Hi Jana, the rental firm wants a pneumatic swing-arm sprue picker for injection presses, about 800 a year. They place each one at a moulding shop for a few months, then bolt it on the next press, so it gets knocked about and is always being set up by someone new. Mid-priced: solid, nothing fancy.

It takes sprues up to 0.5 kg with 4 to 10 mm stems. They sit 120 to 250 mm in front of the fixed platen's mould face and up to 350 mm below its top. Once gripped, a sprue has to move 90 mm along the press to come free, and some chutes want it turned a quarter turn before the drop. Raised jaws must be 180 mm above the platen. It must drop to either side, at any angle from 55 to 80 degrees off upright, and changing that angle mustn't upset the pick position. The mould may wait 2 s at most. Keep it under 1.5 m above the platen and under 45 kg. For crane work it has to get out of the way without unbolting, then return to the same spot. If someone hits stop or the air fails, the arm mustn't fall into the mould.

The platen has M10 threads in two rows 100 mm apart, three per row at 40 mm pitch, the first 15 mm behind the mould face. Air is 5.5 bar working, and parts under air must stand 8.8. Mains is 230 V, 25 W. It talks to the press by Euromap 67 or 12, and to our existing pendant through a 15-pole D-sub. Expect oil mist and plastic dust. We're machine builders with a machining and sheet-metal shop: no tooling that needs tens of thousands of parts to pay off, and two fitters must assemble it with hand tools.

## Design

## What the pick asks for

The jaws must travel at least 350 + 180 = 530 mm, so I choose a 600 mm lift. With the swing axis 575 mm above the platen, the raised jaw tips stand 206 mm above it and the lowered tips 394 mm below.

I estimate 5.6 kg for arm, wrist, gripper and sprue. Three cases size the machine:

- stopping that mass from 1.5 m/s;
- holding it out sideways at 90 degrees, fully lowered: about 22 N m;
- carrying it at the far end of the reach.

## One arm, swung with its whole frame

| Choice | Taken | Alternative | Why the alternative loses |
|---|---|---|---|
| Lift | One 910 mm arm | Telescopic arm | The single arm tops out at 575 + 772 = 1,347 mm, inside 1.5 m, so a second stage only adds guides and play |
| Move along the press | Carriage on two shafts parallel to the swing axis | Slide at the arm's foot | A 1 kg slide 0.8 m out adds 8 N m to the swing and weight to the lift |
| Drop angle | Pin in a curved crank slot | Pin in a radial slot | Moving the pin straight outward from its 90 degree place, from 89 to 136 mm radius, would change its distance to the cylinder's foot by 45 mm and spoil the upright position |

The price of the single arm is its tail. At 90 degrees, raised, it reaches 772 mm out on the other side of the press. It could strike someone there, so the sweep needs a fence on both sides whose gate stops the picker; its size has to be worked out for each press.

## Changing the drop angle

The crank's slots lie on a 315 mm arc about the cylinder's foot, measured with the arm upright. The pin can move along its slot and the upright position stays put, but for the pin's room across the slot. A 115 mm stroke gives 50 to 90 degrees, and a second slot does the same for the other side. The metal between the slots keeps the pin off dead centre.

Even pulling, its weaker way, the 40 mm cylinder gives 0.55 × π/4 × (40² − 16²) = 581 N, or 523 N less a tenth for seals. Set for 90 degrees, its lever is 25 mm at the upright and 81 mm at full swing. That gives 13 N m where gravity asks little, and 42 N m against the estimated 22.

The short lever has a cost. The lowered jaws are 969 mm from the axis, so 0.1 mm of pin play becomes 969/25 × 0.1 = 4 mm there. The jaws open about 28 mm, which absorbs it. But the 12 mm pin has 0.5 mm of room across its slot. Clamped against the other flank, it shifts the jaws by 969/25 × 0.5 = 19 mm.

About 18 kg hangs roughly 400 mm from the column's axis. With bearings 127 mm apart, the front one sees 177 × 480/127 ≈ 670 N, which is light duty for a 6009. It is located; the rear 6008 floats.

## Reach and kick

The kick cylinder sits in a cross bar clamped on the guide shafts by two levers. With the full 100 mm kick, the gripping position can be set from 91 to 302 mm in front of the foot. Two 20 mm shafts alone would sag about 0.6 mm under 10 kg at the longest reach. Side beams and an end plate tie their far ends.

The bushes don't survive a crash. At the lowered jaws, 270 N × 0.97 m = 262 N m is far beyond bushes rated at 882 and 1,400 N. Setters must position the reach with the air off. A new setter may not, so the kick needs its own pressure regulator, and bushes sized for the force that is left plus the blow of carriage and arm at speed. Both have to be worked out, and a softer kick takes longer.

## Lifting, stopping and not falling

A 20 mm cylinder pulls 145 N, or 130 N after seals, against 55 N of weight. Pushing down, it gives 173 N. Its 8 mm rod, 640 mm out, buckles near 1,000 N with pinned ends. The rod's coupling floats 0.5 mm each way, so the rail alone guides the arm.

The upper absorber takes ½ × 5.6 × 1.5² + (145 − 55) × 0.012 ≈ 7 J and is rated 15 J. The lower takes ½ × 5.6 × 1.5² + (173 + 55) × 0.035 ≈ 14 J and is rated 40 J. Both have their tails inside the carriage, out of reach, so they are self-compensating.

The flow control at the lift cylinder's upper end is set for a rise of 1 m/s. Stopping from 1.5 m/s in 12 mm would put about 47 N on a 0.5 kg sprue; from 1 m/s it is 0.5 × 1²/(2 × 0.012) = 21 N. The upper absorber is still sized for 1.5 m/s, because a setter can open that control.

A spring pin locks the raised arm. It is fed from the chamber that carries the arm. With a sprue, the arm needs 55 N / 264 mm² = 2.1 bar, and the pin withdraws only above 36 N / 104 mm² = 3.5 bar. As pressure falls, the pin is in before the arm can drop.

## Wrist and jaws

A 20 mm rack piston on an 18-tooth, module 1 pinion gives 156 N × 9 mm = 1.4 N m over 90 degrees.

The gripper's 16 mm piston spreads toggle links. The jaws press with about 84 N when shut and 35 N on a 10 mm stem. A magnet and reed switch tell a gripped sprue from empty jaws.

## Making 800 a year

| Pieces | Material | Process | What it asks of the shape |
|---|---|---|---|
| Base, column, yoke, crank, end plate, carriage | A356 | Sand cast, machined | 1 degree draft, 2 mm machining stock |
| Beams, arm | 6063-T6 | Extruded | Constant section; about 1,600 m a year carries the dies |
| Swing shaft | C45 | Turned, ground | Steps down, so each bearing is pressed only over its own seat |
| Guide shafts | Hardened shaft steel | Bought ground, ends tapped | Plain cylinder |
| Wrist and gripper bodies | 6061-T6 | Milled, anodised | Lead-ins for the seals |
| Pistons of wrist and gripper | Stainless 303 | Turned, milled | Grooves for O-rings and PTFE bands |
| Jaws | 42CrMo4 | Investment cast | Teeth cast in, pin holes reamed |
| Toggle links | C45 | Laser-cut, hardened | Flat |
| Stroke stop and its jaw | Cast steel | Investment cast | Two halves clamp the rail |
| Covers | DC01, 1.2 mm | Laser-cut, folded | Straight bends |

Cylinders, bearings, ball bushes, rail, absorbers, valves and fittings are bought, so the rental firm can replace them anywhere.

## Air, wiring and stop

Swing and lift have valves with closed middles; kick, wrist and grip have two-position valves. A stop blocks the first two axes and vents the rest. Buttons behind two windows in the valve cover release the trapped air.

Eight tubes and a sensor lead run in a conduit from column to carriage. Lines for wrist and gripper continue through an energy chain and down inside the arm. The conduit hangs on its own bracket, so the valve cover comes off past it.

The press lead is bought with its Euromap 67 plug fitted, and an adaptor for Euromap 12 goes in the box.

## Assembly and moving aside

Base, ring and column go first, then shaft, crank, yoke and swing cylinder. The carriage is built on the bench. The arm is laid in with its guide blocks on the rail, and they are screwed down last so the rail aligns them. Carriage and cross bar slide on before the end plate closes the frame. Valves, electrics and covers follow.

For a mould change, the setter eases one knob and two clamp screws, pulls the index pin and turns the column up to 90 degrees. The pin finds the working position again.

## Check against the brief

None of the changes asked for here is in the model yet. Rod locks, jaw spring, kick regulator, swivel and crank slots hold up its release, rod locks and bushes also the casting patterns of carriage and column, the swivel that of the base. The fence must stand before the first start at each press.

| Target | Verdict |
|---|---|
| 0.5 kg sprue | To be tested. Stopping from 1 m/s in 12 mm puts about 21 N on it, and only the jaw teeth resist slip: on a 10 mm stem, friction alone would have to reach 21/(2 × 35) = 0.30 |
| 4 to 10 mm stems | Met: opens about 28 mm |
| 120 to 250 mm in front | Met: 91 to 302 mm |
| 350 mm below, 180 mm above | Met: 394 and 206 mm |
| 90 mm along the press | Met: 100 mm, with the kick's end stops set for the full stroke |
| Quarter turn | Met: 90 degrees |
| 55 to 80 degrees, either side | Angles met: 50 to 90. Pick position missed: at the 80 degree place, with a 44 mm lever, the pin's room in its slot can shift the jaws by 969/44 × 0.5 = 11 mm, and a 10 mm stem leaves only (28 − 10)/2 = 9 mm. The slots must fit the pin more closely; the fit has to be worked out |
| 2 s mould wait | To be tested: lowering, kick, grip, kick back and the rise at 1 m/s take 0.4 + 0.25 + 0.1 + 0.25 + 0.6 = 1.6 s, before acceleration and valve delays. The softer kick comes on top, and may use up the 0.4 s left |
| Under 1.5 m | Met: 1,347 mm. The swing's rod lock may need a taller column, with 153 mm left here and 44 mm at the lowered jaws |
| Under 45 kg | To be weighed: estimate 34 kg, possibly 37 |
| Aside without unbolting | Missed: turned 90 degrees, the valve cover still stands 172 − 113 = 59 mm in front of the mould face, over the mould, and the conduit bows out further. Turning further would only bring the crank round to the front. The swivel must turn the other way, which takes valve cover and conduit behind the mould face, and its axis must stand further back, as a side beam would still be 140 − 113 = 27 mm in front; how far back has to be worked out. The index pin's play, 0.12 mm each way at 71 mm radius, lets the jaws return within about 0.7 mm |
| Arm must not fall | Met when raised. Missed lower down: only trapped air holds it there, and a leak lets it sink. The swing has no lock either, so an arm lowered outside can drift back toward the mould. Both cylinders need rod locks that grip by spring when the air is vented and let go only once the cylinder carries its load again, the lift's for at least 276 + 55 = 331 N, its push at 8.8 bar plus the weight. Only 34 mm is free at the lift cylinder's nose and 23 mm at the swing's, so carriage and column must make room |
| Platen pattern | Met: six 12 mm holes for M10, in rows 100 mm apart at 40 mm pitch, the first 15 mm behind the foot's front edge |
| 8.8 bar | To be tested, seals above all. Walls are ample: 0.88 × 17/(2 × 2.1) = 3.6 MPa at the gripper's switch slots, 0.88 × 9.73/(2 × 1.385) = 3.1 MPa beside a manifold screw |
| 230 V, 25 W | 230 V met. Power to be worked out: six coils at once take 15 W and the sounders 1.3 W; relays, sensors and the power supply's own loss must fit in the 8.7 W left |
| Euromap, pendant | To be tested on presses: the press lead with its Euromap 67 plug, the adaptor for Euromap 12, and the 15-pole socket. Plug and adaptor are still to be added to the parts list |
| Oil mist and dust | To be tested: sponge strip and sealed corners on the control cover |
| No high-volume tooling | Sand patterns, wax moulds and two extrusion dies; not costed |
| Two fitters, hand tools | To be tested: the swivel spigot, bearings and bronze bushes are press fits |
| Mid-priced | Not costed |

One trade-off can't stay: a stop also vents the gripper, so a held sprue may drop. The jaws need a spring that keeps them shut without air; its force has to be worked out, and opening must overcome it.

design.py (build123d, millimetres) builds the pieces and their assembly, and ends with product, the parts list, where each made piece names the folder of its shop programs. Its other words: bodies: what moves as one, the first standing still; joins: how the copies of a body hold; joints: a tree, each at 0 in the pose drawn; stops: copies that meet at the end of a range; loops: pins that close a linkage; couples: gears, screws, belts and cables; followers: pushed along until they touch; cables: drawn only; order: each copy with the way it comes from, and how far; show: about six seconds of the product at work; stands: false if it is held, hung or bolted down; mounted: what a wall, door or bench holds; yearly: how many are made in a year; spec: the ratings, loads, sizes and flows of such a product; drives: what moves each axis; tools: tool points with their payload. Part 1 of 5:

FILE: design.py
"""Pneumatic swing-arm sprue picker: swing, kick, lift, wrist and gripper on a column that swivels by hand."""
import functools
import math

from build123d import *


# ---------------------------------------------------------------- sizes
# Axes
SWING_Z = 575
SWUNG = 26  # out of the upright, as drawn
SWING_LEAST, SWING_MOST = 50, 90
SWIVEL = 90
ARM_X = -325
KICK, KICK_OUT = 100, 32  # stroke, and how far the rod is out as drawn
LIFT = 600
WRIST = 90
GRIP = 8  # piston stroke
BAR, BAR_MOST = 0.55, 0.88  # working and highest pressure, MPa
DRAFT, STOCK, BLEND = 1, 2, 3  # sand castings: degrees, machining stock, and inside radius

# Base and swivel
FOOT_X, FOOT_Y, FOOT_T = (-113, 78), 76, 16
FOOT_CORNER = (58, 42)  # where the rear corners are cut off
FOOT_HOLES = [(FOOT_X[0] + 15 + 40 * k, side * 50) for k in range(3) for side in (-1, 1)]  # platen pattern 100 x 40
RISER_X, RISER_Y, RISER_WALL = 70, 37, 7
FOOT_SEAT_W, FOOT_SEAT_Z = 22, 13  # flat seats for the washers of the M10 platen screws
FLANGE_D, FLANGE_Z, BASE_TOP, BASE_DECK = 172, 116, 132, 22
RING_T = 10
COLUMN_Z = BASE_TOP + RING_T
SPIGOT_D, SPIGOT_L = 40, 18
PILOT_D, PILOT_L = 70, 10
SLOT_R, SLOT_W, SLOT_STARTS = 73, 10.5, (250, 23)  # two clamp screws run in arc slots of the ring, from these angles on
SLOT_NUT_W, SLOT_NUT_HALF, SLOT_NUT_T = 17, 6, 10  # width, degrees to each side, thickness
RING_SCREWS = [(x, y) for x in (-50, 50) for y in (-22, 22)]
INDEX_X, INDEX_Z, INDEX_L, INDEX_LIFT, INDEX_THREAD = -71, 168, 33.5, 8, 16
KNOB_ANGLE, KNOB_Z, KNOB_STUD = 133, 124, 70

# Column
COLUMN_X, COLUMN_Y, COLUMN_WALL = 58, 55.5, 6
COLUMN_FLANGE = 21
PAD_X, PAD_Y, PAD_Z = 50, 57, (215, 543)
HEAD_X, HEAD_BOSS = (-62, 87), 46
BOSS_WEB = 24  # inside, the front bearing's boss is one with the head's wall down to so far under the axis
FRONT_BEARING, REAR_BEARING = (45, 75, 16), (40, 68, 15)  # the 6009 is located and the 6008 floats
FRONT_BEARING_X, SHOULDER_D = -56, 70
REAR_BEARING_X = HEAD_X[1] - REAR_BEARING[2]
PIVOT_Z, PIVOT_X = 174, 101
PIVOT_D, PIVOT_W, PIVOT_SEAT = 12, 20, 20  # the pivot's shoulder carries the cylinder's eye, and stands this deep in the boss
WINDOW, WINDOW_Z = (56, 36), (320, 365)  # cable windows, near and far
INLETS = {16: (-12, 243), 20: (-36, 229)}  # thread and place of the glands for the mains cord and the press's lead
FILTER_X, FILTER_Y, FILTER_Z, FILTER_EARS = 18, 85, 275, 26
DUMP_W, DUMP_H, DUMP_NIPPLE, DUMP_PORTS = 26, 34, 5, [(6, 24), (-6, 12)]  # dump valve; its outlet and its exhaust look up

# Swing shaft, crank and cylinder
SHAFT_D, COLLAR_D, WAIST_D, TAIL_D = 40, 52, 41.5, 35
YOKE_X, CRANK_X = (-131, -70), (116, 146)
NUT_L = 22
YOKE_KEY, CRANK_KEY = (12, 8, 5, 50), (10, 8, 5, 25)  # DIN 6885: width, height, depth in the shaft, length
SLIT, HUB_KEYWAY = 2, 3.3
ARC_R, ARC_END, ARC_FOR_90 = 315, 17, 3.6  # two slots lie on an arc about the cylinder's foot; at their ends, so many degrees out, the pin gives a swing of 50 and of 90
ARC_Z = PIVOT_Z - SWING_Z
CRANK_BAR_X, CRANK_BAR_W, CRANK_BAND, CRANK_SLOT, BAND_DEEP = (129, 152), 40, 28, 12.5, 1.5
CRANK_HUB, CRANK_LUG, CRANK_SCREW_Z = 28, (17, 46), 33
SWING_BORE, SWING_ROD, SWING_STROKE, SWING_X = 40, 16, 115, 111
EYE_W, ROD_END_L = 16, 50

# Frame
GUIDE_Y, GUIDE_D, GUIDE_X = 83, 20, (-609, -99)
BEAM_X, BEAM_Y, BEAM_Z, BEAM_WALL, BEAM_TIP = (-621, -69), 140, 27, 3.5, 108
FACET_Z, FACET = 11, 24  # the beam's slanted faces begin here, at this angle
BEAM_SCREW_X, BEAM_SCREW_Z = (-612, -117, -81), 18
YOKE_FRONT, YOKE_Z, YOKE_HUB, YOKE_LUG, YOKE_SCREW = -124, 22, 27, (26, -57), (-103, -40)
END_X, END_T, END_BOSS_T = -626, 15, 22
DIP_Z, DIP_R, DIP_OUT = 17, 45, 63
SHAFT_SEAT = 8  # wall under the guide shafts' screws
CROSS_X, CROSS_T, CROSS_Y, CROSS_Z, LEVER_Y = -446, 14, 106, 18, 99
KICK_BORE, KICK_ROD, KICK_D, KICK_L, KICK_NOSE = 25, 10, 30, 196, 22
KICK_STOP_X, KICK_STOP_T = -212, 12
LIMIT_COLLAR = (32, GUIDE_D + 0.04, 14)  # keeps the kick stop so far from the yoke that the chain bracket passes the hub

# Carriage; x is measured from the arm's middle
FRONT_X, SEAT_X, CARRIAGE_Z = -49, -36.5, 80
CHEEK_Y, CHEEK_X = (-52, -23), (-17, 27)
FAR_CHEEK_Y, FAR_CHEEK_X, FAR_SCREWS = (55, 72), (-26, 14), [(-17, 63.5), (5, 63.5)]
HOUSING_R, HOUSING_END = 21.5, 44
BUSH_D, BUSH_L, LONG_BUSH_L = 32, 42, 80
BUSH_MIDDLE = -2.5
BUSH_CLIP, HEAD_CLIP = (33.7, 1.2, 1.3), (78, 2.5, 2.65)  # DIN 472: groove, thickness, groove's width
BLOCK_Z, BLOCK_HOLES, BLOCK_W, BLOCK_L = 50, 26, 34, 57
FRONT_DAMPER_Y, LUG_X = -29, (2, 18)
REAR_DAMPER, SPANNER_D = (-69, -32), 26
DAMPER_AT = (5, -38)  # both absorbers of the lift
SMALL_DAMPER, UPPER_DAMPER, LARGE_DAMPER = (14, 83, 12, 10), (14, 70, 12, 10), (20, 100, 35, 25)  # thread, body, stroke, head
DAMPER_KNOB, DAMPER_DISC, BUFFER_L, DAMPER_THREADS = 7, 3, 9, (40, 54)
DAMPER_SPARE = 1  # an absorber's head lands on its body while the piston has so far still to go
LARGE_DAMPER_Z = 130
LIFT_AT, LIFT_BORE, LIFT_ROD, LIFT_D, LIFT_L, LIFT_NOSE = (-15, 40), 20, 8, 25, 742, 20
TIE_Z, TIE_PAIR = (207, 328, 450, 556), (-3, 3)  # the ties sit in pairs
FLANGE_T, CONDUIT_T, GLAND_AT, GLAND_D = 8, 4, (-30, 96), 32
LOCK_Z, LOCK_T, LOCK_TOP, LOCK_SCREW_Z, LOCK_PITCH, LOCK_W, LOCK_L = -127, 6, -45, -54, 12, 34, 54
LOCK_BORE, LOCK_STROKE, LOCK_REACH = 14, 7, 5  # its spring pushes the pin so far into the catch block, with 36 N
SENSOR, SENSOR_GAP, SENSOR_Z, SENSOR_SCREWS = (10, 15, 28), 1.5, -100, (0, 7)  # the arm-up switch looks at the catch block's side, which passes it
THROTTLE_AT, THROTTLE_SEAT = (-45, -66), 3
BRANCH_H, BRANCH_MOUTH = 16, (17, 0, 6)  # under the lift's lower flow control; it feeds the lock from the chamber that carries the arm
MAST_W, MAST_T, MAST_Y, MAST_Z, MAST_SCREW_Z, MAST_PITCH = 50, 3, -139, (108, 300), 68, 15
BRACKET_T, COVER_T, BRACKET_R, COVER_R, SEAM = 2, 1.2, 2, 2.5, 0.5
CHAIN_X, CHAIN_W, CHAIN_H, CHAIN_R, CHAIN_PITCH, CHAIN_LINKS = 36, 38, 18, 67, 35, 22
CHAIN_SCREW_Z, CHAIN_SCREW_X = (147, 598), 9
CHAIN_Y = MAST_Y + MAST_T + CHAIN_H / 2
BRACKET_Y = CHAIN_Y + 2 * CHAIN_R - CHAIN_H / 2
BRACKET_TOP, BRACKET_LOW, BRACKET_SCREWS = 631, 490, [(13, 505), (13, 560)]

# Arm
ARM_W, ARM_D, ARM_WALL, ARM_Z = 25, 40, 4, (-138, 772)
ARM_PORTS, TUBE_Y, ARM_SLOT, ARM_SLOT_Z = 14, 1, (58, 14), (-100, 456)  # the tubes enter and leave by two slots
RAIL_L, RAIL_W, RAIL_H, RAIL_PITCH, RAIL_FOOT, RAIL_SINK = 900, 15, 12.5, 60, -ARM_W / 2, 5.3
RAIL_LIP = 2  # the rail is set against a milled lip of the profile
RAIL_HOLES = [ARM_Z[1] - RAIL_PITCH * (k + 0.5) for k in range(RAIL_L // RAIL_PITCH)]
STOP_Z, STOP_SCREWS = 446, [(-33, -9), (-33, -26)]
PLATE_T = 10
CATCH_X, CATCH_Y, CATCH_H, CATCH_SCREWS, CATCH_SEAT = (-13, 15), (-50, -23), 38, [(-7, -29.5), (8, -29.5)], 27
RAMP, RAMP_DEEP = 15, LOCK_REACH + 0.5  # the rising arm pushes the lock pin back over this slope
COUPLING, COUPLING_FLANGE, COUPLING_FLOAT = 12, (18, 13, 3.5), 0.5  # the lift rod's sleeve; its flange across, over the flats and thick
WRIST_SCREW = (-2, 29.5)

# Wrist; z is measured from the piston's axis
WRIST_Z, WRIST_X, WRIST_Y, WRIST_H = -178, (-27, 14), 37, (-20, 30)
WRIST_BORE, PISTON_X, PINION_BORE, WRIST_SHAFT = 20, -12, 22, 10
MODULE, TEETH, BACKLASH, GEAR_W = 1, 18, 0.08, 16
PITCH_R = MODULE * TEETH / 2
WRIST_STROKE = PITCH_R * math.radians(WRIST)
RACK_L, WRIST_BUSH_L, CAP_T = 36, 8, 6
CAP_SCREWS = [(x, z) for x in (-21, 8) for z in (-13, 13)]
SHAFT_FLAT = 3.5

# Gripper; z is measured from the top of its body
GRIPPER_Z, GRIPPER_X, GRIPPER_Y, GRIPPER_L = -224, 11, 21, 66
CLAMP_H, CLAMP_BASE, CLAMP_SCREWS, CLAMP_PITCH = 24, 8, [(-4, -16), (-4, 16)], 9
GRIP_BORE, GRIP_ROD, GRIP_DEEP, GRIP_PORTS = 16, 8, 45, (-15.5, -42)
PLUG_BORE, PLUG_DEEP, PLUG_RIM = 17, 17.5, (19, 1.5)  # the upper port opens into this wider bore, so no seal rubs over it
ROD_BUSH = (12, GRIP_ROD, 16)  # guides the rod, and shuts its seal in
PISTON_TOP, PISTON_L = -28, 10
SIDE_T, SIDE_Z, SIDE_SCREW = 3, (-54, -110), (14, -60)
JAW_PIVOT, JAW_TAIL, JAW_L, JAW_W, BLADE_W = (11, -103), (4, 18.5), 42, 15.6, 4.8
LINK_L, LINK_T, LINK_PIN_L, PIN_PRESS = 16, 2.5, 15.8, 0.02
LINK_PLAY = (2 * (GRIPPER_X - SIDE_T) - BLADE_W - 4 * LINK_T) / 6  # at each face of the stack of blade and four links; sheet that is 8 % over leaves 0.4 in all
TAIL_AT = (JAW_PIVOT[0] + JAW_TAIL[0], JAW_PIVOT[1] + JAW_TAIL[1])
ROD_PIN_Z = TAIL_AT[1] + math.sqrt(LINK_L**2 - TAIL_AT[0] ** 2)
GROOVE_Y, GROOVE_W, GROOVE_DEEP, UNDERCUT = 10, 4, 3, (6, 2)  # T-slots for the reed switch
CORD, GLAND_DEPTH, GLAND_W, LEAD_IN = 1.5, 1.25, 2, 30  # O-rings, their grooves, and the slope that they are pushed in over
BAND_T, PISTON_PLAY = 1.5, 0.3  # the pistons run on PTFE bands, and their metal is so much under the bore

# Controls and valves
COVER_W, COVER_Z, COVER_DEEP = 112, (234, 524), 50
COVER_Y = -PAD_Y - COVER_DEEP
COVER_SCREWS = [(x, z) for x in (-42, 42) for z in (COVER_Z[0] - 10, COVER_Z[1] + 10)]
ANGLE_W, ANGLE_AT = 14, (COVER_SCREWS[0][0], -70)  # the cover's left end hangs on two angles
SWITCH_AT, SOUNDER_AT, SOUNDER_PITCH, BUZZER_AT, BUZZER_PITCH = (-14, 497), (-14, 451), 41, (31, 497), 47
SOCKET_AT = (-22, -92)  # the pendant's socket, under the cover
D_SUB, D_SUB_H = (33.3, 28.8), 11.4  # IEC 60807-3, 15 poles, mounted from behind: pitch of the jack posts, and length and height of the cut-out
CHASSIS_X, CHASSIS_Z = 54, (236, 522)  # the chassis is the cover's back wall
SEAL_W, SEAL_T, SEAL_SQUEEZE, BEAD = 8, 4, 2, 4  # a sponge strip inside the cover's rim presses on the chassis, and beads of sealer shut the corners
CHASSIS_SCREWS = [(x, z) for x in (-42, 42) for z in (247, 511)]
EARTHS = [(-41, 322), (41, 330), (41, 314)]  # one screw and one lug for each earth wire: cord, power supply and cover
COVER_EARTH, LOCK_WASHER_T, LUG_T = (28, -70), 0.9, 0.8
SUPPLY_AT, SUPPLY_PITCH = (-7, 280), 55
FUSE_AT, FUSE_PITCH = (41, 280), 12
BOARD, BOARD_Z, BOARD_T, STANDOFF = (98, 140), 408, 1.6, 8
BOARD_HOLES = [(x, y) for x in (-44, 44) for y in (-65, 5, 65)]
BOARD_Y = -PAD_Y - BRACKET_T - STANDOFF
BOARD_PLUGS = {"supply": (-44, 50), "pendant": (-44, -44), "press": (-44, -15), "stops": (0, -64), "permits": (43, -19), "valves": (44, 40.5), "sensors": (-44, 23), "sounders": (44, 15)}
MANIFOLD_X, MANIFOLD_T, MANIFOLD_Z = 56, 22, (395, 525)
MANIFOLD_SCREWS = [(-35, 402), (35, 402), (-44, 517), (44, 517)]
GALLERY_X, GALLERY_Y, GALLERY_PITCH = -26, 65, 18
VALVE_Z, VALVE_H, VALVE_PORTS, VALVE_SCREWS = [418 + 19 * k for k in range(5)], 27, (-8, 8), [(-21, 5), (21, -5)]
VALVE_Y, PRESSURE_Z = PAD_Y + MANIFOLD_T, 514
HOOD_Y, HOOD_Z, HOOD_CUTS, HOOD_SLOPE = (67, 172), (328, 600), (36, 42), 35
HOOD_SCREWS = [(74, 413), (74, 505)]
VENTED, EXTENSION_L, VENT_H, VENT_WINDOW = (0, 2), 30, 32, (38, 20)  # the lines of swing and lift have vent buttons, which a finger reaches through the cover's far face
HOOD_NOTCHES = [(-40, 45, 28), (-46, 46, 46)]  # in floor and top, open toward the column, so the cover comes off past all tubes: from, to and depth
ANCHOR_GLAND, ANCHOR_CONTROL = (31, 96, 615), (-8, 87, 607)  # the shelves of the conduit bracket carry the gland and the descent's flow control
ANCHOR_SCREWS = [(2, 535), (42, 535)]

# Threads: coarse pitches, clearance holes and counterbores
PITCH = {3: 0.5, 4: 0.7, 5: 0.8, 6: 1, 8: 1.25, 10: 1.5, 12: 1.75, 16: 2}
CLEAR = {3: 3.4, 4: 4.5, 5: 5.5, 6: 6.6, 8: 9, 10: 11, 12: 13.5, 16: 17.5}
SINK = {3: 6.5, 4: 8, 5: 9.5, 6: 11, 8: 14.5, 10: 17.5}
HEAD = {3: 5.5, 4: 7, 5: 8.5, 6: 10, 8: 13, 10: 16, 12: 18, 16: 24}
CSK_SUNK = 0.3
G18, G18_PITCH = 9.73, 0.907  # ISO 228 G1/8 air port

X, Y, Z = Vector(1, 0, 0), Vector(0, 1, 0), Vector(0, 0, 1)
LOW = (Align.CENTER, Align.CENTER, Align.MIN)
CUT = Mode.SUBTRACT


def sin(degrees):
    return math.sin(math.radians(degrees))


def cos(degrees):
    return math.cos(math.radians(degrees))


def tan(degrees):
    return math.tan(math.radians(degrees))


def on(at, z=Z, x=None):
    """The place at a point whose z axis points the given way."""
    return Plane(origin=at, z_dir=z, x_dir=x).location


# ---------------------------------------------------------------- features
HOLES = {}  # each piece's holes, by its function's name
drilled = []


def piece(make):
    """Builds a piece once, and keeps the list of its holes."""
    @functools.cache
    @functools.wraps(make)
    def built(*sizes):
        drilled.clear()
        part = make(*sizes)
        HOLES[make.__name__] = list(drilled)
        return part
    return built


def rod(d, start, end, at=(0, 0, 0), way=Z, mode=Mode.ADD):
    """A cylinder from start to end, measured from a point along a direction."""
    with Locations(on(Vector(at) + Vector(way) * min(start, end), way)):
        Cylinder(d / 2, abs(end - start), align=LOW, mode=mode)


def block(x, y, z, mode=Mode.ADD):
    """A box between two values on each axis."""
    with Locations((sum(x) / 2, sum(y) / 2, sum(z) / 2)):
        Box(abs(x[1] - x[0]), abs(y[1] - y[0]), abs(z[1] - z[0]), mode=mode)


def patch(x, y, radius=0, mode=Mode.ADD):
    """A rectangle between two values on each axis of a sketch."""
    with Locations((sum(x) / 2, sum(y) / 2)):
        size = abs(x[1] - x[0]), abs(y[1] - y[0])
        RectangleRounded(*size, radius, mode=mode) if radius else Rectangle(*size, mode=mode)


def discs(d, *points, mode=Mode.ADD):
    with Locations(*points):
        Circle(d / 2, mode=mode)


def outline(*points, mode=Mode.ADD):
    """A polygon through the points, whichever way round they go."""
    area = sum(a[0] * b[1] - a[1] * b[0] for a, b in zip(points, points[1:] + points[:1]))
    Polygon(*(points if area > 0 else points[::-1]), align=None, mode=mode)


def arc_slot(centre, radius, middle, half_angle, width):
    """A slot with round ends along an arc."""
    spot = lambda r, k: Vector(centre) + Vector(r, 0).rotate(Axis.Z, middle + k * half_angle)
    with BuildSketch() as slot:
        with BuildLine():
            for side in (-1, 1):
                ThreePointArc(*[spot(radius + side * width / 2, k) for k in (-1, 0, 1)])
                tip = spot(radius, side) + Vector(0, side * width / 2).rotate(Axis.Z, middle + side * half_angle)
                ThreePointArc(spot(radius - width / 2, side), tip, spot(radius + width / 2, side))
        make_face()
    return slot.sketch


def near(shapes, *points):
    """Of these vertices or edges, the one nearest to each point."""
    return [shapes.sort_by_distance(Vector(p))[0] for p in points]


def lead_in(at, way, d, cone, slope):
    with Locations(on(at, way)):
        Cone(cone / 2, d / 2 - 0.2, ((cone - d) / 2 + 0.2) / tan(slope), align=LOW, mode=CUT)


def hole(at, way, d, depth, through=False, ream=False, sink=None, tap=None, cone=0, slope=45):
    """A drilled hole. sink: (diameter, depth) of a counterbore; tap: (size, pitch, length); cone: diameter of a lead-in, at a slope to the axis."""
    drilled.append(dict(at=Vector(at), way=Vector(way).normalized(), d=d, depth=depth, through=through, ream=ream, sink=sink, tap=tap, cone=cone, slope=slope))
    way = Vector(way).normalized()
    rod(d, 0, depth, at, way, CUT)
    if tap:
        rod(tap[0], 0, tap[2], at, way, CUT)
    if sink:
        rod(sink[0], -STOCK, sink[1], at, way, CUT)
    if cone:
        lead_in(at, way, d, cone, slope)


def tapped(at, way, size, length, pitch=None, through=False, depth=None, **more):
    """A tapped hole; a blind one is drilled three pitches deeper."""
    pitch = pitch or PITCH[size]
    hole(at, way, round(size - pitch, 1), depth or (length if through else round(length + 3 * pitch, 1)), through, tap=(size, pitch, length), **more)


def screw_hole(at, way, size, depth, sunk=0):
    hole(at, way, CLEAR[size], depth, True, sink=(SINK[size], sunk) if sunk else None)


def countersunk(at, way, size, depth):
    """For an ISO 10642 head, which lies a little under the face."""
    hole(at, way, CLEAR[size], depth, True, cone=round(2.24 * size + 2 * CSK_SUNK, 2))


def turned(profile):
    """Revolves (radius, z) points about the z axis."""
    with BuildSketch(Plane.XZ) as section:
        outline(*profile)
    revolve(section.sketch, Axis.Z)


def hexagon(across, start, end, at=(0, 0, 0), way=Z, mode=Mode.ADD):
    with BuildSketch(Plane(origin=Vector(at) + Vector(way) * start, z_dir=way)) as section:
        RegularPolygon(across / 2, 6, major_radius=False)
    extrude(section.sketch, amount=end - start, dir=way, mode=mode)


def drafted(sketch, plane, up, down, edge=0):
    """A cast body: the sketch lies in the parting plane and narrows both ways; edge rounds its ends."""
    halves = []
    for height, side in ((up, 1), (down, -1)):
        for face in sketch.faces() if height else []:
            half = Solid.extrude(face, (0, 0, height))
            half = half.draft(half.faces().sort_by(Axis.Z)[1:-1], Plane.XY, DRAFT)
            if edge:
                half = half.fillet(edge, half.faces().sort_by(Axis.Z)[-1].edges())
            halves.append(plane.location * (half if side > 0 else half.mirror(Plane.XY)))
    return halves[0].fuse(*halves[1:]).clean() if len(halves) > 1 else halves[0]


def inside_corners(part):
    """The sharp hollow edges of a casting, for its blends."""
    normals = {}
    for face in part.faces():
        for edge in face.edges():
            normals.setdefault(edge, []).append(face.normal_at(edge @ 0.5))
    return [edge for edge, (a, *others) in normals.items() for b in others if a.dot(b) < 0.9 and part.is_inside(edge @ 0.5 + (a - b).normalized() * 0.2)]


def cut_down(sketch, plane, start, end):
    """Removes the sketch's area between two heights over a plane."""
    extrude(plane.offset(start).location * sketch, amount=end - start, dir=plane.z_dir, mode=CUT)


def panel(sketch, *flanges):
    """A flat of a sheet piece. A flange is (start, end, degrees, panel): it leaves the edge from start to end on its left, and its own x runs along that edge."""
    return sketch, flanges


def fold(flat, thickness, radius, place):
    """Adds a panel, its bends and its flanges to the part."""
    sketch, flanges = flat
    extrude(place * sketch, amount=thickness, dir=Plane(place).z_dir)
    for start, end, angle, flange in flanges:
        along = Vector(end) - Vector(start)
        edge = place * on(Vector(start), Z, along.normalized())
        centre = Pos(0, 0, thickness + radius if angle > 0 else -radius)
        section = Face(Wire.make_polygon([(0, 0, 0), (along.length, 0, 0), (along.length, 0, thickness), (0, 0, thickness)]))
        add(edge * Solid.revolve(section, abs(angle), Axis(centre.position, X if angle > 0 else -X)))
        fold(flange, thickness, radius, edge * centre * Rot(angle, 0, 0) * centre.inverse())


def sheet_piece(flat, thickness, radius, place):
    with BuildPart() as sheet:
        fold(flat, thickness, radius, place)
    return sheet.part


# ---------------------------------------------------------------- base and swivel
def riser_plan(inset):
    x, y = RISER_X - inset, RISER_Y - inset
    with BuildSketch() as plan:
        outline((-x, -y), (x, -y), (x + y * tan(DRAFT), 0), (x, y), (-x, y), (-x - y * tan(DRAFT), 0))
        fillet([v for v in plan.vertices() if abs(v.Y) > 1], 12 - inset)
    return plan.sketch


def slab(z, reach, plane):
    """All between two heights, drafted away from an upright parting plane."""
    with BuildSketch() as section:
        patch((-150, 150), z)
    return drafted(section.sketch, plane, reach, reach)


@functools.cache
def base_core():
    with BuildPart() as core:
        extrude(Pos(0, 0, -30) * riser_plan(RISER_WALL), amount=30 + BASE_TOP - BASE_DECK)
        fillet(core.faces().sort_by(Axis.Z)[-1].edges(), 3)
        rod(SPIGOT_D - 2 * STOCK - 2, BASE_TOP - 30, BASE_TOP + 28)
    return core.part


@functools.cache
def base_body():
    """The base as its pattern leaves it, before coring."""
    (front, rear), lean = FOOT_X, FOOT_Y * tan(DRAFT)
    with BuildPart() as base:
        with BuildSketch(Plane.XY.offset(-10)) as plan:
            half = [(front + lean, FOOT_Y), (FOOT_CORNER[0], FOOT_Y), (rear - lean, FOOT_CORNER[1])]
            outline((front, 0), *half, (rear, 0), *[(x, -y) for x, y in half[::-1]])
            fillet([v for v in plan.vertices() if abs(v.Y) > 1], 9)
        extrude(amount=40)
        add(slab((-STOCK - lean, FOOT_T), 90, Plane.XZ), mode=Mode.INTERSECT)
        extrude(Pos(0, 0, 5) * riser_plan(0), amount=FLANGE_Z)
        add(Solid.make_cylinder(FLANGE_D / 2, 200) & slab((FLANGE_Z, BASE_TOP + STOCK + 1), 90, Plane.XZ))
        roots = [e for e in base.edges() if abs(e.center().X) < RISER_X + 1 and abs(e.center().Y) < RISER_Y + 1 and e.bounding_box().size.Z < 2 and (abs(e.center().Y) > 1) and 10 < e.center().Z < FLANGE_Z + 2]
        fillet([e for e in roots if e.center().Z < 20 or e.length < 130 and abs((e @ 0.5).Y) < RISER_Y + 1 and math.hypot((e @ 0.5).X, (e @ 0.5).Y) < FLANGE_D / 2 - 2], 3)
    return base.part


def swivel_arcs(width, beyond=0):
    """The two clamp screws' ways, so many degrees longer at each end."""
    return [arc_slot((0, 0), SLOT_R, start + SWIVEL / 2, SWIVEL / 2 + beyond, width) for start in SLOT_STARTS]


def nut_grooves():
    return swivel_arcs(SLOT_NUT_W + 1, SLOT_NUT_HALF + 0.5)


def foot_seats(side):
    """The flats under one row of platen screws are milled from that side: sketch, plane, and heights over it."""
    with BuildSketch(mode=Mode.PRIVATE) as flats:
        with Locations(*[(x, FOOT_SEAT_Z + 7) for x, y in FOOT_HOLES if y * side > 0]):
            SlotCenterToCenter(FOOT_SEAT_W, 14)
    return flats.sketch, Plane.XZ, sorted((-side * (RISER_Y + 1), -side * FOOT_Y))


NUT_GROOVE_Z = (BASE_TOP - SLOT_NUT_T - 1, BASE_TOP)
SWIVEL_CLAMPS = [(SLOT_R * cos(start), SLOT_R * sin(start)) for start in SLOT_STARTS]
KNOB_WAY = Vector(cos(KNOB_ANGLE), sin(KNOB_ANGLE), 0)


@piece
def make_base():
    with BuildPart() as base:
        add(base_body())
        add(base_core(), mode=CUT)
        block((-150, 150), (-150, 150), (0, BASE_TOP), Mode.INTERSECT)
        hole((0, 0, BASE_TOP), -Z, SPIGOT_D + 1, BASE_DECK, True)
        for groove in nut_grooves():
            cut_down(groove, Plane.XY, *NUT_GROOVE_Z)
        for x, y in RING_SCREWS:
            tapped((x, y, BASE_TOP), -Z, 8, BASE_DECK, through=True)
        for x, y in FOOT_HOLES:
            hole((x, y, 0), Z, 12, FOOT_T, True)
        for flats, plane, heights in map(foot_seats, (-1, 1)):
            cut_down(flats, plane, *heights)
        mouth = KNOB_WAY * FLANGE_D / 2 + Z * KNOB_Z
        hole(mouth, -KNOB_WAY, 8.5, 44)
        tapped(mouth - KNOB_WAY * 44, -KNOB_WAY, 8, FLANGE_D / 2 - 44 - SPIGOT_D / 2, through=True)
    return base.part


SPIGOT_BORE, SPIGOT_R, SPIGOT_HEAD, SPIGOT_TOP = 24, SPIGOT_D / 2 - 0.03, PILOT_D / 2 + 0.04, RING_T + PILOT_L
SPIGOT_PROFILE = [(SPIGOT_BORE / 2, -SPIGOT_L), (SPIGOT_R - 1, -SPIGOT_L), (SPIGOT_R, 1 - SPIGOT_L), (SPIGOT_R, RING_T + 0.5), (SPIGOT_HEAD, RING_T + 0.5),
                  (SPIGOT_HEAD, SPIGOT_TOP - 1), (SPIGOT_HEAD - 1, SPIGOT_TOP), (SPIGOT_BORE / 2, SPIGOT_TOP)]


@piece
def make_swivel_spigot():
    """Its head is pressed into the column; its shank turns in the ring, and the knob bears on it."""
    with BuildPart() as spigot:
        turned(SPIGOT_PROFILE)
    return spigot.part


def swivel_ring_outline():
    with BuildSketch() as face:
        Circle(FLANGE_D / 2)
        add(swivel_arcs(SLOT_W), mode=CUT)
    return face.sketch


@piece
def make_swivel_ring():
    """Screwed to the base; the column turns on it, and is clamped to it."""
    with BuildPart() as ring:
        extrude(swivel_ring_outline(), amount=RING_T)
        hole((0, 0, RING_T), -Z, SPIGOT_D, RING_T, True, ream=True, cone=SPIGOT_D + 1.6)
        for x, y in RING_SCREWS:
            countersunk((x, y, RING_T), -Z, 8, RING_T)
        hole((INDEX_X, 0, RING_T), -Z, 8.2, RING_T, True, cone=9.2)
    return ring.part


def slot_nut_outline():
    return arc_slot((-SLOT_R, 0), SLOT_R, 0, SLOT_NUT_HALF, SLOT_NUT_W)


@piece
def make_slot_nut():
    """Runs in the base's groove, under the ring."""
    return plate_piece(slot_nut_outline(), SLOT_NUT_T, (tapped, (0, 0), 10, SLOT_NUT_T, None, True))


def bush_profile(outer, bore, length, edge=0.5):
    return [(bore / 2, 0), (outer / 2 - edge, 0), (outer / 2, edge), (outer / 2, length - edge), (outer / 2 - edge, length), (bore / 2, length)]


# ---------------------------------------------------------------- column
def column_side(half, bottom):
    with BuildSketch() as side:
        patch((-half, half), (bottom, SWING_Z))
        discs(2 * half, (0, SWING_Z))
    return side.sketch


FRONT_SHOULDER, SHOULDER_L = FRONT_BEARING_X + FRONT_BEARING[2], 6
CLAMP_SEAT_Z, CLAMP_WASHER = COLUMN_Z + COLUMN_FLANGE - 2.5, (18, 10.5, 1.6)


@functools.cache
def column_core():
    inner, shaft, boss = COLUMN_Y - COLUMN_WALL, (0, 0, SWING_Z), (-70, FRONT_SHOULDER + SHOULDER_L)
    with BuildPart() as core:
        add(drafted(column_side(inner, COLUMN_Z + COLUMN_FLANGE - 3), Plane.YZ, COLUMN_X - COLUMN_WALL, COLUMN_X - COLUMN_WALL, 4))
        block(boss, (-COLUMN_Y, COLUMN_Y), (SWING_Z - BOSS_WEB, SWING_Z + COLUMN_Y), CUT)
        fillet(core.edges().filter_by_position(Axis.X, boss[1] - 0.1, boss[1] + 0.1).group_by(Axis.Z)[-1], BLEND)
        rod(2 * HEAD_BOSS, *boss, shaft, X, CUT)
        rod(FRONT_BEARING[1] - 8, HEAD_X[0] - 30, 0, shaft, X)
        rod(REAR_BEARING[1] - 6, 0, HEAD_X[1] + 30, shaft, X)
        rod(PILOT_D - 8, COLUMN_Z - 35, COLUMN_Z + 40)
    return core.part


@functools.cache
def column_body():
    """The column as its pattern leaves it, before coring."""
    with BuildPart() as column:
        add(drafted(column_side(COLUMN_Y, COLUMN_Z + 4), Plane.YZ, COLUMN_X, COLUMN_X, 7))
        add(Solid.make_cylinder(FLANGE_D / 2, 200) & slab((COLUMN_Z - STOCK - 1, COLUMN_Z + COLUMN_FLANGE + 1.5), 90, Plane.YZ))
        with BuildSketch(mode=Mode.PRIVATE) as boss:
            discs(2 * HEAD_BOSS + 2, (0, SWING_Z))
        add(drafted(boss.sketch, Plane.YZ, HEAD_X[1] + STOCK, STOCK - HEAD_X[0], 4))
        fillet(inside_corners(column.part), BLEND)
        with BuildSketch(mode=Mode.PRIVATE) as pads:  # seats of the covers, the manifold and the filter
            patch((-PAD_Y - STOCK - 0.5, PAD_Y + STOCK + 0.5), PAD_Z, 3)
        add(drafted(pads.sketch, Plane.YZ, PAD_X, PAD_X))
        with BuildSketch(mode=Mode.PRIVATE) as pivot:
            discs(27, (0, PIVOT_Z))
        add(drafted(pivot.sketch, Plane.YZ, PIVOT_X + STOCK, 0, 2))
        with BuildSketch(mode=Mode.PRIVATE) as web:
            patch((-12, 12), (COLUMN_Z + 8, PIVOT_Z))
        add(drafted(web.sketch, Plane.YZ, FLANGE_D / 2 - 2, 0))
        with BuildSketch(mode=Mode.PRIVATE) as index:
            patch((-14, 14), (COLUMN_Z + 8, INDEX_Z + 1), 4)
        add(drafted(index.sketch, Plane.YZ, 0, 12 - INDEX_X))
        with BuildSketch(mode=Mode.PRIVATE) as gussets:
            outline((-83, COLUMN_Z + 18), (83, COLUMN_Z + 18), (50, 192), (-50, 192))
        add(drafted(gussets.sketch, Plane.YZ, 3.5, 3.5))
    return column.part


def column_window(z):
    with BuildSketch() as window:
        patch((-WINDOW[0] / 2, WINDOW[0] / 2), (z - WINDOW[1] / 2, z + WINDOW[1] / 2), 10)
    return window.sketch


def clamp_seats():
    """The flats for the clamp screws' washers, each milled from its side: sketch, plane, and heights over it."""
    seats = []
    for (x, y), plane in zip(SWIVEL_CLAMPS, (Plane.XZ, Plane.YZ)):
        at = plane.to_local_coords(Vector(x, y, CLAMP_SEAT_Z + 5))
        with BuildSketch(mode=Mode.PRIVATE) as seat:
            with Locations((at.X, at.Y)):
                SlotCenterToCenter(CLAMP_WASHER[0] + 1, 10)
        seats.append((seat.sketch, plane, (round(at.Z - CLAMP_WASHER[0] / 2 - 0.1, 1), FLANGE_D / 2)))
    return seats


@piece
def make_column():
    shaft, wall = (0, 0, SWING_Z), PAD_Y - COLUMN_Y + COLUMN_WALL + 1
    with BuildPart() as column:
        add(column_body())
        add(column_core(), mode=CUT)
        block((-150, 150), (-150, 150), (100, COLUMN_Z), CUT)
        for side in (-1, 1):
            block((-70, 70), (side * PAD_Y, side * 70), (PAD_Z[0] - 10, PAD_Z[1] + 10), CUT)
            cut_down(column_window(WINDOW_Z[side > 0]), Plane.XZ, -side * (PAD_Y - wall), -side * PAD_Y)
        rod(120, HEAD_X[0] - 10, HEAD_X[0], shaft, X, CUT)
        rod(120, HEAD_X[1], HEAD_X[1] + 10, shaft, X, CUT)
        rod(50, PIVOT_X, PIVOT_X + 10, (0, 0, PIVOT_Z), X, CUT)
        hole((HEAD_X[0], 0, SWING_Z), X, FRONT_BEARING[1], FRONT_SHOULDER - HEAD_X[0], ream=True, cone=FRONT_BEARING[1] + 1.6)
        hole((FRONT_SHOULDER, 0, SWING_Z), X, SHOULDER_D, SHOULDER_L, True)
        rod(HEAD_CLIP[0], FRONT_BEARING_X - HEAD_CLIP[2], FRONT_BEARING_X, shaft, X, CUT)
        hole((HEAD_X[1], 0, SWING_Z), -X, REAR_BEARING[1], HEAD_X[1] - COLUMN_X + COLUMN_WALL, True, ream=True, cone=REAR_BEARING[1] + 1.6)
        hole((0, 0, COLUMN_Z), Z, PILOT_D, PILOT_L, ream=True, cone=PILOT_D + 1.6)
        hole((PIVOT_X, 0, PIVOT_Z), -X, PIVOT_D, PIVOT_SEAT, ream=True, cone=PIVOT_D + 1)
        tapped((PIVOT_X - PIVOT_SEAT, 0, PIVOT_Z), -X, 10, 18.5, depth=21)
        for (x, y), (seat, plane, heights) in zip(SWIVEL_CLAMPS, clamp_seats()):
            screw_hole((x, y, COLUMN_Z), Z, 10, CLAMP_SEAT_Z - COLUMN_Z)
            cut_down(seat, plane, *heights)
        tapped((INDEX_X, 0, COLUMN_Z), Z, INDEX_THREAD, INDEX_Z + 0.5 - COLUMN_Z, 1.5, through=True)
        for x, z in COVER_SCREWS + CHASSIS_SCREWS + EARTHS:
            tapped((x, -PAD_Y, z), Y, 4, wall, through=True) if z < SWING_Z - HEAD_BOSS or x > 0 else tapped((x, -PAD_Y, z), Y, 4, 12)
        for x, z in MANIFOLD_SCREWS + ANCHOR_SCREWS + [(FILTER_X + side * FILTER_EARS, FILTER_Z) for side in (-1, 1)]:
            tapped((x, PAD_Y, z), -Y, 5, wall, through=True)
        for size, (x, z) in INLETS.items():
            tapped((x, PAD_Y, z), -Y, size, wall, 1.5, through=True)
    return column.part


# ---------------------------------------------------------------- swing
SHAFT_THREAD = (HEAD_X[1] - 1, CRANK_X[0])  # M40 x 1.5 for the lock nut
# The k6 seats: diameter, from and to. The shaft steps down toward its tail, so each bearing is pressed over its own seat only
SHAFT_SEATS = [(FRONT_BEARING[0], FRONT_BEARING_X, FRONT_SHOULDER - 0.5), (REAR_BEARING[0], REAR_BEARING_X - 2, SHAFT_THREAD[0])]


def shaft_profile(stock=0):
    """With stock, the bearing seats are so much thicker a side."""
    (front, *front_x), (rear, *rear_x) = [(d / 2 + stock, start, end) for d, start, end in SHAFT_SEATS]
    return [(0, YOKE_X[0]), (SHAFT_D / 2 - 1, YOKE_X[0]), (SHAFT_D / 2, YOKE_X[0] + 1), (SHAFT_D / 2, YOKE_X[1]), (COLLAR_D / 2, YOKE_X[1]), (COLLAR_D / 2, front_x[0]),
            (front, front_x[0]), (front, front_x[1] - 1), (front - 0.5, front_x[1]), (WAIST_D / 2, front_x[1]), (WAIST_D / 2, rear_x[0] - 1), (rear, rear_x[0]),
            *([(rear, rear_x[1] - 1), (SHAFT_D / 2, rear_x[1])] if stock else []),
            (SHAFT_D / 2, CRANK_X[0] - 1), (SHAFT_D / 2 - 1, CRANK_X[0]), (TAIL_D / 2, CRANK_X[0]), (TAIL_D / 2, CRANK_X[1] - 1), (TAIL_D / 2 - 1, CRANK_X[1]), (0, CRANK_X[1])]


SHAFT_KEYS = [(YOKE_KEY, sum(YOKE_X) / 2, SHAFT_D), (CRANK_KEY, sum(CRANK_X) / 2, TAIL_D)]


def keyway(key, middle):
    with BuildSketch() as slot:
        with Locations((0, middle)):
            SlotOverall(key[3], key[0], rotation=90)
    return slot.sketch


@piece
def make_swing_shaft():
    """Its own z is the swing axis; both keys look along its x."""
    with BuildPart() as shaft:
        turned(shaft_profile())
        for key, middle, d in SHAFT_KEYS:
            cut_down(keyway(key, middle), Plane.YZ, d / 2 - key[2], d)
    return shaft.part


BEARING_SPACER = (50, WAIST_D + 0.5, REAR_BEARING_X - FRONT_SHOULDER)


@piece
def make_bearing_spacer():
    with BuildPart() as spacer:
        turned(bush_profile(*BEARING_SPACER))
    return spacer.part


def crank_band():
    return arc_slot((0, ARC_Z), ARC_R, 90, ARC_END, CRANK_BAND)


def crank_slots():
    """One for each side of the press; the metal between them keeps the pin off dead centre, and the swing within 90 degrees."""
    return [arc_slot((0, ARC_Z), ARC_R, 90 + side * (ARC_END + ARC_FOR_90) / 2, (ARC_END - ARC_FOR_90) / 2, CRANK_SLOT) for side in (-1, 1)]


CRANK_PARTING = 141


def crank_bar():
    """The curved bar with its round ends."""
    half, ends = CRANK_BAR_W / 2, [Pos(0, 0, ARC_Z) * Rot(side * ARC_END, 0, 0) * Pos(0, 0, ARC_R) for side in (-1, 1)]
    edge = [(x, half - abs(x - CRANK_PARTING) * tan(DRAFT)) for x in (CRANK_BAR_X[0], CRANK_PARTING, CRANK_BAR_X[1])]
    with BuildSketch(Plane.XZ) as upper:
        outline((CRANK_BAR_X[0], 0), *edge, (CRANK_BAR_X[1], 0))
        fillet(near(upper.vertices(), edge[0], edge[2]), 2)
    with BuildPart() as bar:
        revolve(ends[0] * (upper.sketch + upper.sketch.mirror(Plane.XY)), Axis((0, 0, ARC_Z), X), 2 * ARC_END)
        for side, end in zip((-1, 1), ends):
            revolve(end * upper.sketch, Axis(end.position, side * X), 180)
    return bar.part


@functools.cache
def crank_body():
    plane = Plane.YZ.offset(CRANK_PARTING)
    with BuildPart() as crank:
        with BuildSketch(mode=Mode.PRIVATE) as hub:
            Circle(CRANK_HUB)
            patch((-CRANK_LUG[0], CRANK_LUG[0]), (0, CRANK_LUG[1] + STOCK), 6)
            fillet(near(hub.vertices(), (-CRANK_LUG[0], 22), (CRANK_LUG[0], 22)), 4)
        add(drafted(hub.sketch, plane, CRANK_X[1] + STOCK - CRANK_PARTING, CRANK_PARTING - CRANK_X[0] + STOCK))
        add(crank_bar())
        for side in (-1, 1):
            with BuildSketch(mode=Mode.PRIVATE) as spoke:
                outline(*[(side * y, z) for y, z in ((25, -8), (32, -42), (46, -62), (66, -75), (28, -75), (16, -48), (5, -18))])
                fillet(near(spoke.vertices(), (side * 32, -42), (side * 46, -62), (side * 16, -48)), 40)
            add(drafted(spoke.sketch, plane, 4.5, 9, 2))
        fillet(inside_corners(crank.part), BLEND - 0.5)
        for side in (-1, 1):
            with BuildSketch(mode=Mode.PRIVATE) as recess:
                outline(*[(side * y, z) for y, z in ((23, -25), (27, -43), (37, -60), (28, -59), (21, -45), (17, -29))])
                fillet(recess.vertices(), 2.2)
            add(drafted(recess.sketch, plane.offset(-10), 4, 0, 1.5), mode=CUT)
    return crank.part


CRANK_SCREW_X = sum(CRANK_X) / 2
BAND_X = (CRANK_BAR_X[0] + BAND_DEEP, CRANK_BAR_X[1] - BAND_DEEP)


def clamp_holes(at, way, size, half):
    """A screw across a slit: spot face and clearance on the near side, thread on the far side."""
    hole(Vector(at) - way * half, way, CLEAR[size], half, sink=(SINK[size], STOCK))
    tapped(at, way, size, half, through=True)


@piece
def make_crank():
    with BuildPart() as crank:
        add(crank_body())
        block((CRANK_X[0] - 10, CRANK_X[0]), (-40, 40), (-40, 60), CUT)
        block((CRANK_X[1], CRANK_X[1] + 10), (-40, 40), (-40, 60), CUT)
        block(CRANK_X, (-40, 40), (CRANK_LUG[1], 60), CUT)
        cut_down(crank_band(), Plane.YZ, CRANK_BAR_X[0], BAND_X[0])
        cut_down(crank_band(), Plane.YZ, BAND_X[1], CRANK_BAR_X[1])
        for slot in crank_slots():
            cut_down(slot, Plane.YZ, *CRANK_BAR_X)
        hole((CRANK_X[0], 0, 0), X, TAIL_D, CRANK_X[1] - CRANK_X[0], True, ream=True, cone=TAIL_D + 1.6)
        block(CRANK_X, (0, TAIL_D / 2 + HUB_KEYWAY), (-CRANK_KEY[0] / 2, CRANK_KEY[0] / 2), CUT)
        block(CRANK_X, (-SLIT / 2, SLIT / 2), (0, CRANK_LUG[1]), CUT)
        clamp_holes((CRANK_SCREW_X, 0, CRANK_SCREW_Z), -Y, 8, CRANK_LUG[0])
    return crank.part


PIN_SPACER = (24, 12.2, BAND_X[0] - SWING_X - EYE_W / 2)
PIN_SPACER_PROFILE = [(PIN_SPACER[1] / 2, 0), (8, 0), (8, 2), (PIN_SPACER[0] / 2, 5), (PIN_SPACER[0] / 2, PIN_SPACER[2] - 0.5), (PIN_SPACER[0] / 2 - 0.5, PIN_SPACER[2]), (PIN_SPACER[1] / 2, PIN_SPACER[2])]


@piece
def make_pin_spacer():
    with BuildPart() as spacer:
        turned(PIN_SPACER_PROFILE)
    return spacer.part


# ---------------------------------------------------------------- frame
def facet_y(z, inset=0):
    """How far out the beam's slanted face lies at a height, or the face that far inside it."""
    return BEAM_Y - (z - FACET_Z) * tan(FACET) - inset / cos(FACET)


def beam_outline(start, height, inset=0, web=0):
    """The beam's outside from start outward, or with an inset its inside, where web is more room at the middle."""
    y = BEAM_Y - inset - web
    knee = FACET_Z + (BEAM_Y - y - inset / cos(FACET)) / tan(FACET)
    return [(start, -height), (facet_y(height, inset), -height), (y, -knee), (y, knee), (facet_y(height, inset), height), (start, height)]


def beam_section():
    with BuildSketch() as section:
        outline(*beam_outline(BEAM_TIP, BEAM_Z))
        outline(*beam_outline(BEAM_TIP - 1, BEAM_Z - BEAM_WALL, BEAM_WALL), mode=CUT)
        fillet([v for v in section.vertices() if abs(v.Y) > BEAM_Z - 0.1 or v.X < BEAM_TIP + 0.1], 1)
    return section.sketch


def beam_screws(xs, side=1, inset=0):
    """Points on the slanted faces, each with the way into the metal."""
    ways = [Vector(0, -side * cos(FACET), -up * sin(FACET)) for up in (1, -1)]
    return [(Vector(x, side * facet_y(BEAM_SCREW_Z), up * BEAM_SCREW_Z) + way * inset, way) for x in xs for up, way in zip((1, -1), ways)]


@piece
def make_beam():
    with BuildPart() as beam:
        extrude(Plane.YZ.offset(BEAM_X[0]).location * beam_section(), amount=BEAM_X[1] - BEAM_X[0], dir=X)
        for at, way in beam_screws(BEAM_SCREW_X):
            screw_hole(at, way, 6, BEAM_WALL)
    return beam.part


def beam_seat(side, height):
    """What is milled away round the tongue that a beam slides onto."""
    with BuildSketch() as seat:
        patch((side * (BEAM_TIP - 7), side * (BEAM_Y + 25)), (-48, 48))
        outline(*[(side * y, z) for y, z in beam_outline(BEAM_TIP - 20, height, BEAM_WALL, 0.4)], mode=CUT)
        fillet(near(seat.vertices(), (side * (BEAM_TIP - 7), height), (side * (BEAM_TIP - 7), -height)), 7)
    return seat.sketch


TONGUE_Z = BEAM_Z - BEAM_WALL - 0.5
YOKE_PARTING = -90

@functools.cache
def yoke_body():
    plane, back = Plane.YZ.offset(YOKE_PARTING), YOKE_X[1] - YOKE_PARTING
    with BuildPart() as yoke:
        with BuildSketch(mode=Mode.PRIVATE) as hub:
            Circle(YOKE_HUB + 0.5)
        add(drafted(hub.sketch, plane, back + STOCK, YOKE_PARTING - YOKE_X[0] + STOCK))
        with BuildSketch(mode=Mode.PRIVATE) as lug:
            patch((-YOKE_LUG[0], YOKE_LUG[0]), (YOKE_LUG[1], -2), 6)
        add(drafted(lug.sketch, plane, 4, 30, 2))
        fillet(inside_corners(yoke.part), BLEND)
        with BuildSketch(mode=Mode.PRIVATE) as web:
            patch((-GUIDE_Y, GUIDE_Y), (-17, 17))
        add(drafted(web.sketch, plane, back - 3, 12, 3))
        fillet(inside_corners(yoke.part), BLEND - 0.5)
        for side in (-1, 1):
            with BuildSketch(mode=Mode.PRIVATE) as end:
                discs(2 * YOKE_Z, (side * GUIDE_Y, 0))
                outline(*[(side * y, z) for y, z in beam_outline(GUIDE_Y, YOKE_Z, BEAM_WALL - STOCK - 0.5)])
            add(drafted(end.sketch, plane, back, YOKE_PARTING - YOKE_FRONT, 1.5))
            fillet(inside_corners(yoke.part), BLEND)
    return yoke.part


@piece
def make_yoke():
    with BuildPart() as yoke:
        add(yoke_body())
        rod(70, YOKE_X[0] - 10, YOKE_X[0], way=X, mode=CUT)
        rod(70, YOKE_X[1], YOKE_X[1] + 10, way=X, mode=CUT)
        hole((YOKE_X[1], 0, 0), -X, SHAFT_D, YOKE_X[1] - YOKE_X[0], True, ream=True, cone=SHAFT_D + 1.6)
        block(YOKE_X, (0, SHAFT_D / 2 + HUB_KEYWAY), (-YOKE_KEY[0] / 2, YOKE_KEY[0] / 2), CUT)
        block(YOKE_X, (-SLIT / 2, SLIT / 2), (YOKE_LUG[1], 0), CUT)
        clamp_holes((YOKE_SCREW[0], 0, YOKE_SCREW[1]), Y, 10, YOKE_LUG[0])
        for side in (-1, 1):
            cut_down(beam_seat(side, TONGUE_Z), Plane.YZ, YOKE_FRONT, YOKE_X[1])
            hole((YOKE_FRONT, side * GUIDE_Y, 0), X, GUIDE_D, GUIDE_X[1] - YOKE_FRONT, ream=True, cone=GUIDE_D + 1.6)
            screw_hole((YOKE_X[1], side * GUIDE_Y, 0), -X, 10, YOKE_X[1] - GUIDE_X[1], YOKE_X[1] - GUIDE_X[1] - SHAFT_SEAT)
            for at, way in beam_screws(BEAM_SCREW_X[1:], side, BEAM_WALL):
                tapped(at, way, 6, 14.5)
    return yoke.part


@functools.cache
def end_plate_body():
    plane = Plane.YZ.offset(END_X)
    half = beam_outline(0, BEAM_Z)[1:-1]
    with BuildPart() as plate:
        with BuildSketch(mode=Mode.PRIVATE) as face:
            outline(*half, *[(-y, z) for y, z in half[::-1]])
            discs(2 * DIP_OUT, (0, DIP_Z))
            patch((-BEAM_Y, BEAM_Y), (BEAM_Z, 100), mode=CUT)
            discs(2 * DIP_R, (0, DIP_Z), mode=CUT)
            fillet(near(face.vertices(), (-DIP_R, BEAM_Z), (DIP_R, BEAM_Z)), 8)
            fillet(near(face.vertices(), (-DIP_R, -BEAM_Z), (DIP_R, -BEAM_Z)), 30)
        add(drafted(face.sketch, plane, END_T, 0))
        for side in (-1, 1):
            with BuildSketch(mode=Mode.PRIVATE) as boss:
                discs(2 * BEAM_Z - 4, (side * GUIDE_Y, 0))
                outline(*[(side * y, z) for y, z in beam_outline(GUIDE_Y, BEAM_Z - 2, 0.8)])
            add(drafted(boss.sketch, plane, END_BOSS_T, 0))
    return plate.part


@piece
def make_end_plate():
    inner = END_X + END_BOSS_T
    with BuildPart() as plate:
        add(end_plate_body())
        for side in (-1, 1):
            cut_down(beam_seat(side, TONGUE_Z), Plane.YZ, BEAM_X[0], inner)
            hole((inner, side * GUIDE_Y, 0), -X, GUIDE_D, inner - GUIDE_X[0], ream=True, cone=GUIDE_D + 1.6)
            screw_hole((END_X, side * GUIDE_Y, 0), X, 10, GUIDE_X[0] - END_X, GUIDE_X[0] - END_X - SHAFT_SEAT)
            for at, way in beam_screws(BEAM_SCREW_X[:1], side, BEAM_WALL):
                tapped(at, way, 6, 14.5)
    return plate.part


GUIDE_L = GUIDE_X[1] - GUIDE_X[0]


@piece
def make_guide_shaft():
    with BuildPart() as shaft:
        turned(bush_profile(GUIDE_D, 0, GUIDE_L, 1))
        tapped((0, 0, 0), Z, 10, 20)
        tapped((0, 0, GUIDE_L), -Z, 10, 20)
    return shaft.part


@piece
def make_cross_bar():
    """Holds the kick cylinder by its nose, and is clamped on both guide shafts."""
    with BuildPart() as bar:
        block((0, CROSS_T), (-CROSS_Y, CROSS_Y), (-CROSS_Z, CROSS_Z))
        hole((0, 0, 0), X, KICK_NOSE + 0.2, CROSS_T, True)
        tapped((0, FRONT_DAMPER_Y, 0), X, SMALL_DAMPER[0], CROSS_T, 1.5, True)
        for side in (-1, 1):
            hole((0, side * GUIDE_Y, 0), X, GUIDE_D, CROSS_T, True, ream=True, cone=GUIDE_D + 1)
            block((0, CROSS_T), (side * GUIDE_Y, side * CROSS_Y), (-1.5, 1.5), CUT)
            hole((CROSS_T / 2, side * LEVER_Y, CROSS_Z), -Z, CLEAR[5], CROSS_Z)
            tapped((CROSS_T / 2, side * LEVER_Y, 0), -Z, 5, CROSS_Z, through=True)
    return bar.part


KICK_STOP_EAR = 17


def kick_stop_outline():
    lobe = Vector(REAR_DAMPER[0] + GUIDE_Y, REAR_DAMPER[1])
    with BuildSketch() as face:
        Circle(17)
        with Locations(lobe / 2):
            SlotCenterToCenter(lobe.length, 20, rotation=math.degrees(math.atan2(lobe.Y, lobe.X)))
        patch((0, KICK_STOP_EAR + 8), (-8, 9), 2)
    return face.sketch


@piece
def make_kick_stop():
    with BuildPart() as stop:
        extrude(Plane.YZ.location * kick_stop_outline(), amount=KICK_STOP_T, dir=X)
        hole((0, 0, 0), X, GUIDE_D, KICK_STOP_T, True, ream=True, cone=GUIDE_D + 1)
        block((0, KICK_STOP_T), (0, 30), (-1.5, 1.5), CUT)
        hole((KICK_STOP_T / 2, KICK_STOP_EAR + 3, 9), -Z, CLEAR[5], 9)
        tapped((KICK_STOP_T / 2, KICK_STOP_EAR + 3, 0), -Z, 5, 8, through=True)
    return stop.part


# ---------------------------------------------------------------- carriage
BUSH_ROOMS = {1: 2 * BUSH_L, -1: LONG_BUSH_L}  # two bushes on the far shaft, a long one on the near shaft
CLIP_X = [(side, BUSH_MIDDLE + end * room / 2, end) for side, room in BUSH_ROOMS.items() for end in (-1, 1)]
BLOCK_SCREWS = [(y, z + dz) for z in (-BLOCK_Z, BLOCK_Z) for y in (-BLOCK_HOLES / 2, BLOCK_HOLES / 2) for dz in (-BLOCK_HOLES / 2, BLOCK_HOLES / 2)]
CHEEK_SEATS = ((-CARRIAGE_Z - 10, LOCK_TOP + 0.5), (54, CARRIAGE_Z + 10))  # for the lock plate and the mast
WALL_Y, BLOCK_SEAT_Y = (-37, 24), (-BLOCK_W / 2, 30)  # both guide blocks are set against the milled edge of their seat


@functools.cache
def carriage_body():
    high, more = CARRIAGE_Z + STOCK, STOCK + 1
    front, seat = FRONT_X - more, SEAT_X + more
    with BuildPart() as carriage:
        with BuildSketch(mode=Mode.PRIVATE) as plan:
            patch((front, seat), WALL_Y)
            patch((front, 0), (WALL_Y[0], CHEEK_Y[1]))
            patch(CHEEK_X, (CHEEK_Y[0] - more, CHEEK_Y[1]))
            fillet([v for v in plan.vertices() if (v.X, v.Y) != (seat, CHEEK_Y[1])], 3)
            patch(FAR_CHEEK_X, FAR_CHEEK_Y, 4)
        add(drafted(plan.sketch, Plane.XY, high, high))
        with BuildSketch(mode=Mode.PRIVATE) as bridge:
            patch((front, seat), (WALL_Y[1] - 6, GUIDE_Y - 8))
        add(drafted(bridge.sketch, Plane.XY, 20, 20, 3))
        with BuildSketch(mode=Mode.PRIVATE) as web:
            patch((front, CHEEK_X[1] - 4), (-GUIDE_Y, WALL_Y[0] + 6))
        add(drafted(web.sketch, Plane.XY, 10, 10))
        with BuildSketch(mode=Mode.PRIVATE) as length:
            patch((front, HOUSING_END + STOCK), (-130, 130))
        for side in (-1, 1):
            add(Solid.make_cylinder(HOUSING_R, 140, Plane((-70, side * GUIDE_Y, 0), z_dir=X)) & drafted(length.sketch, Plane.XY, 30, 30))
        with BuildSketch(mode=Mode.PRIVATE) as lug:
            patch((LUG_X[0] - STOCK, LUG_X[1] + STOCK), (REAR_DAMPER[0] - 14, CHEEK_Y[0]))
        with BuildSketch(Plane.YZ.offset(-10), mode=Mode.PRIVATE) as tip:
            patch((REAR_DAMPER[0] - 12, 0), (REAR_DAMPER[1] - 12, 20), 12)
        add(drafted(lug.sketch, Plane.XY, 0, 50) & Solid.extrude(tip.sketch.face(), X * 40))
    return carriage.part
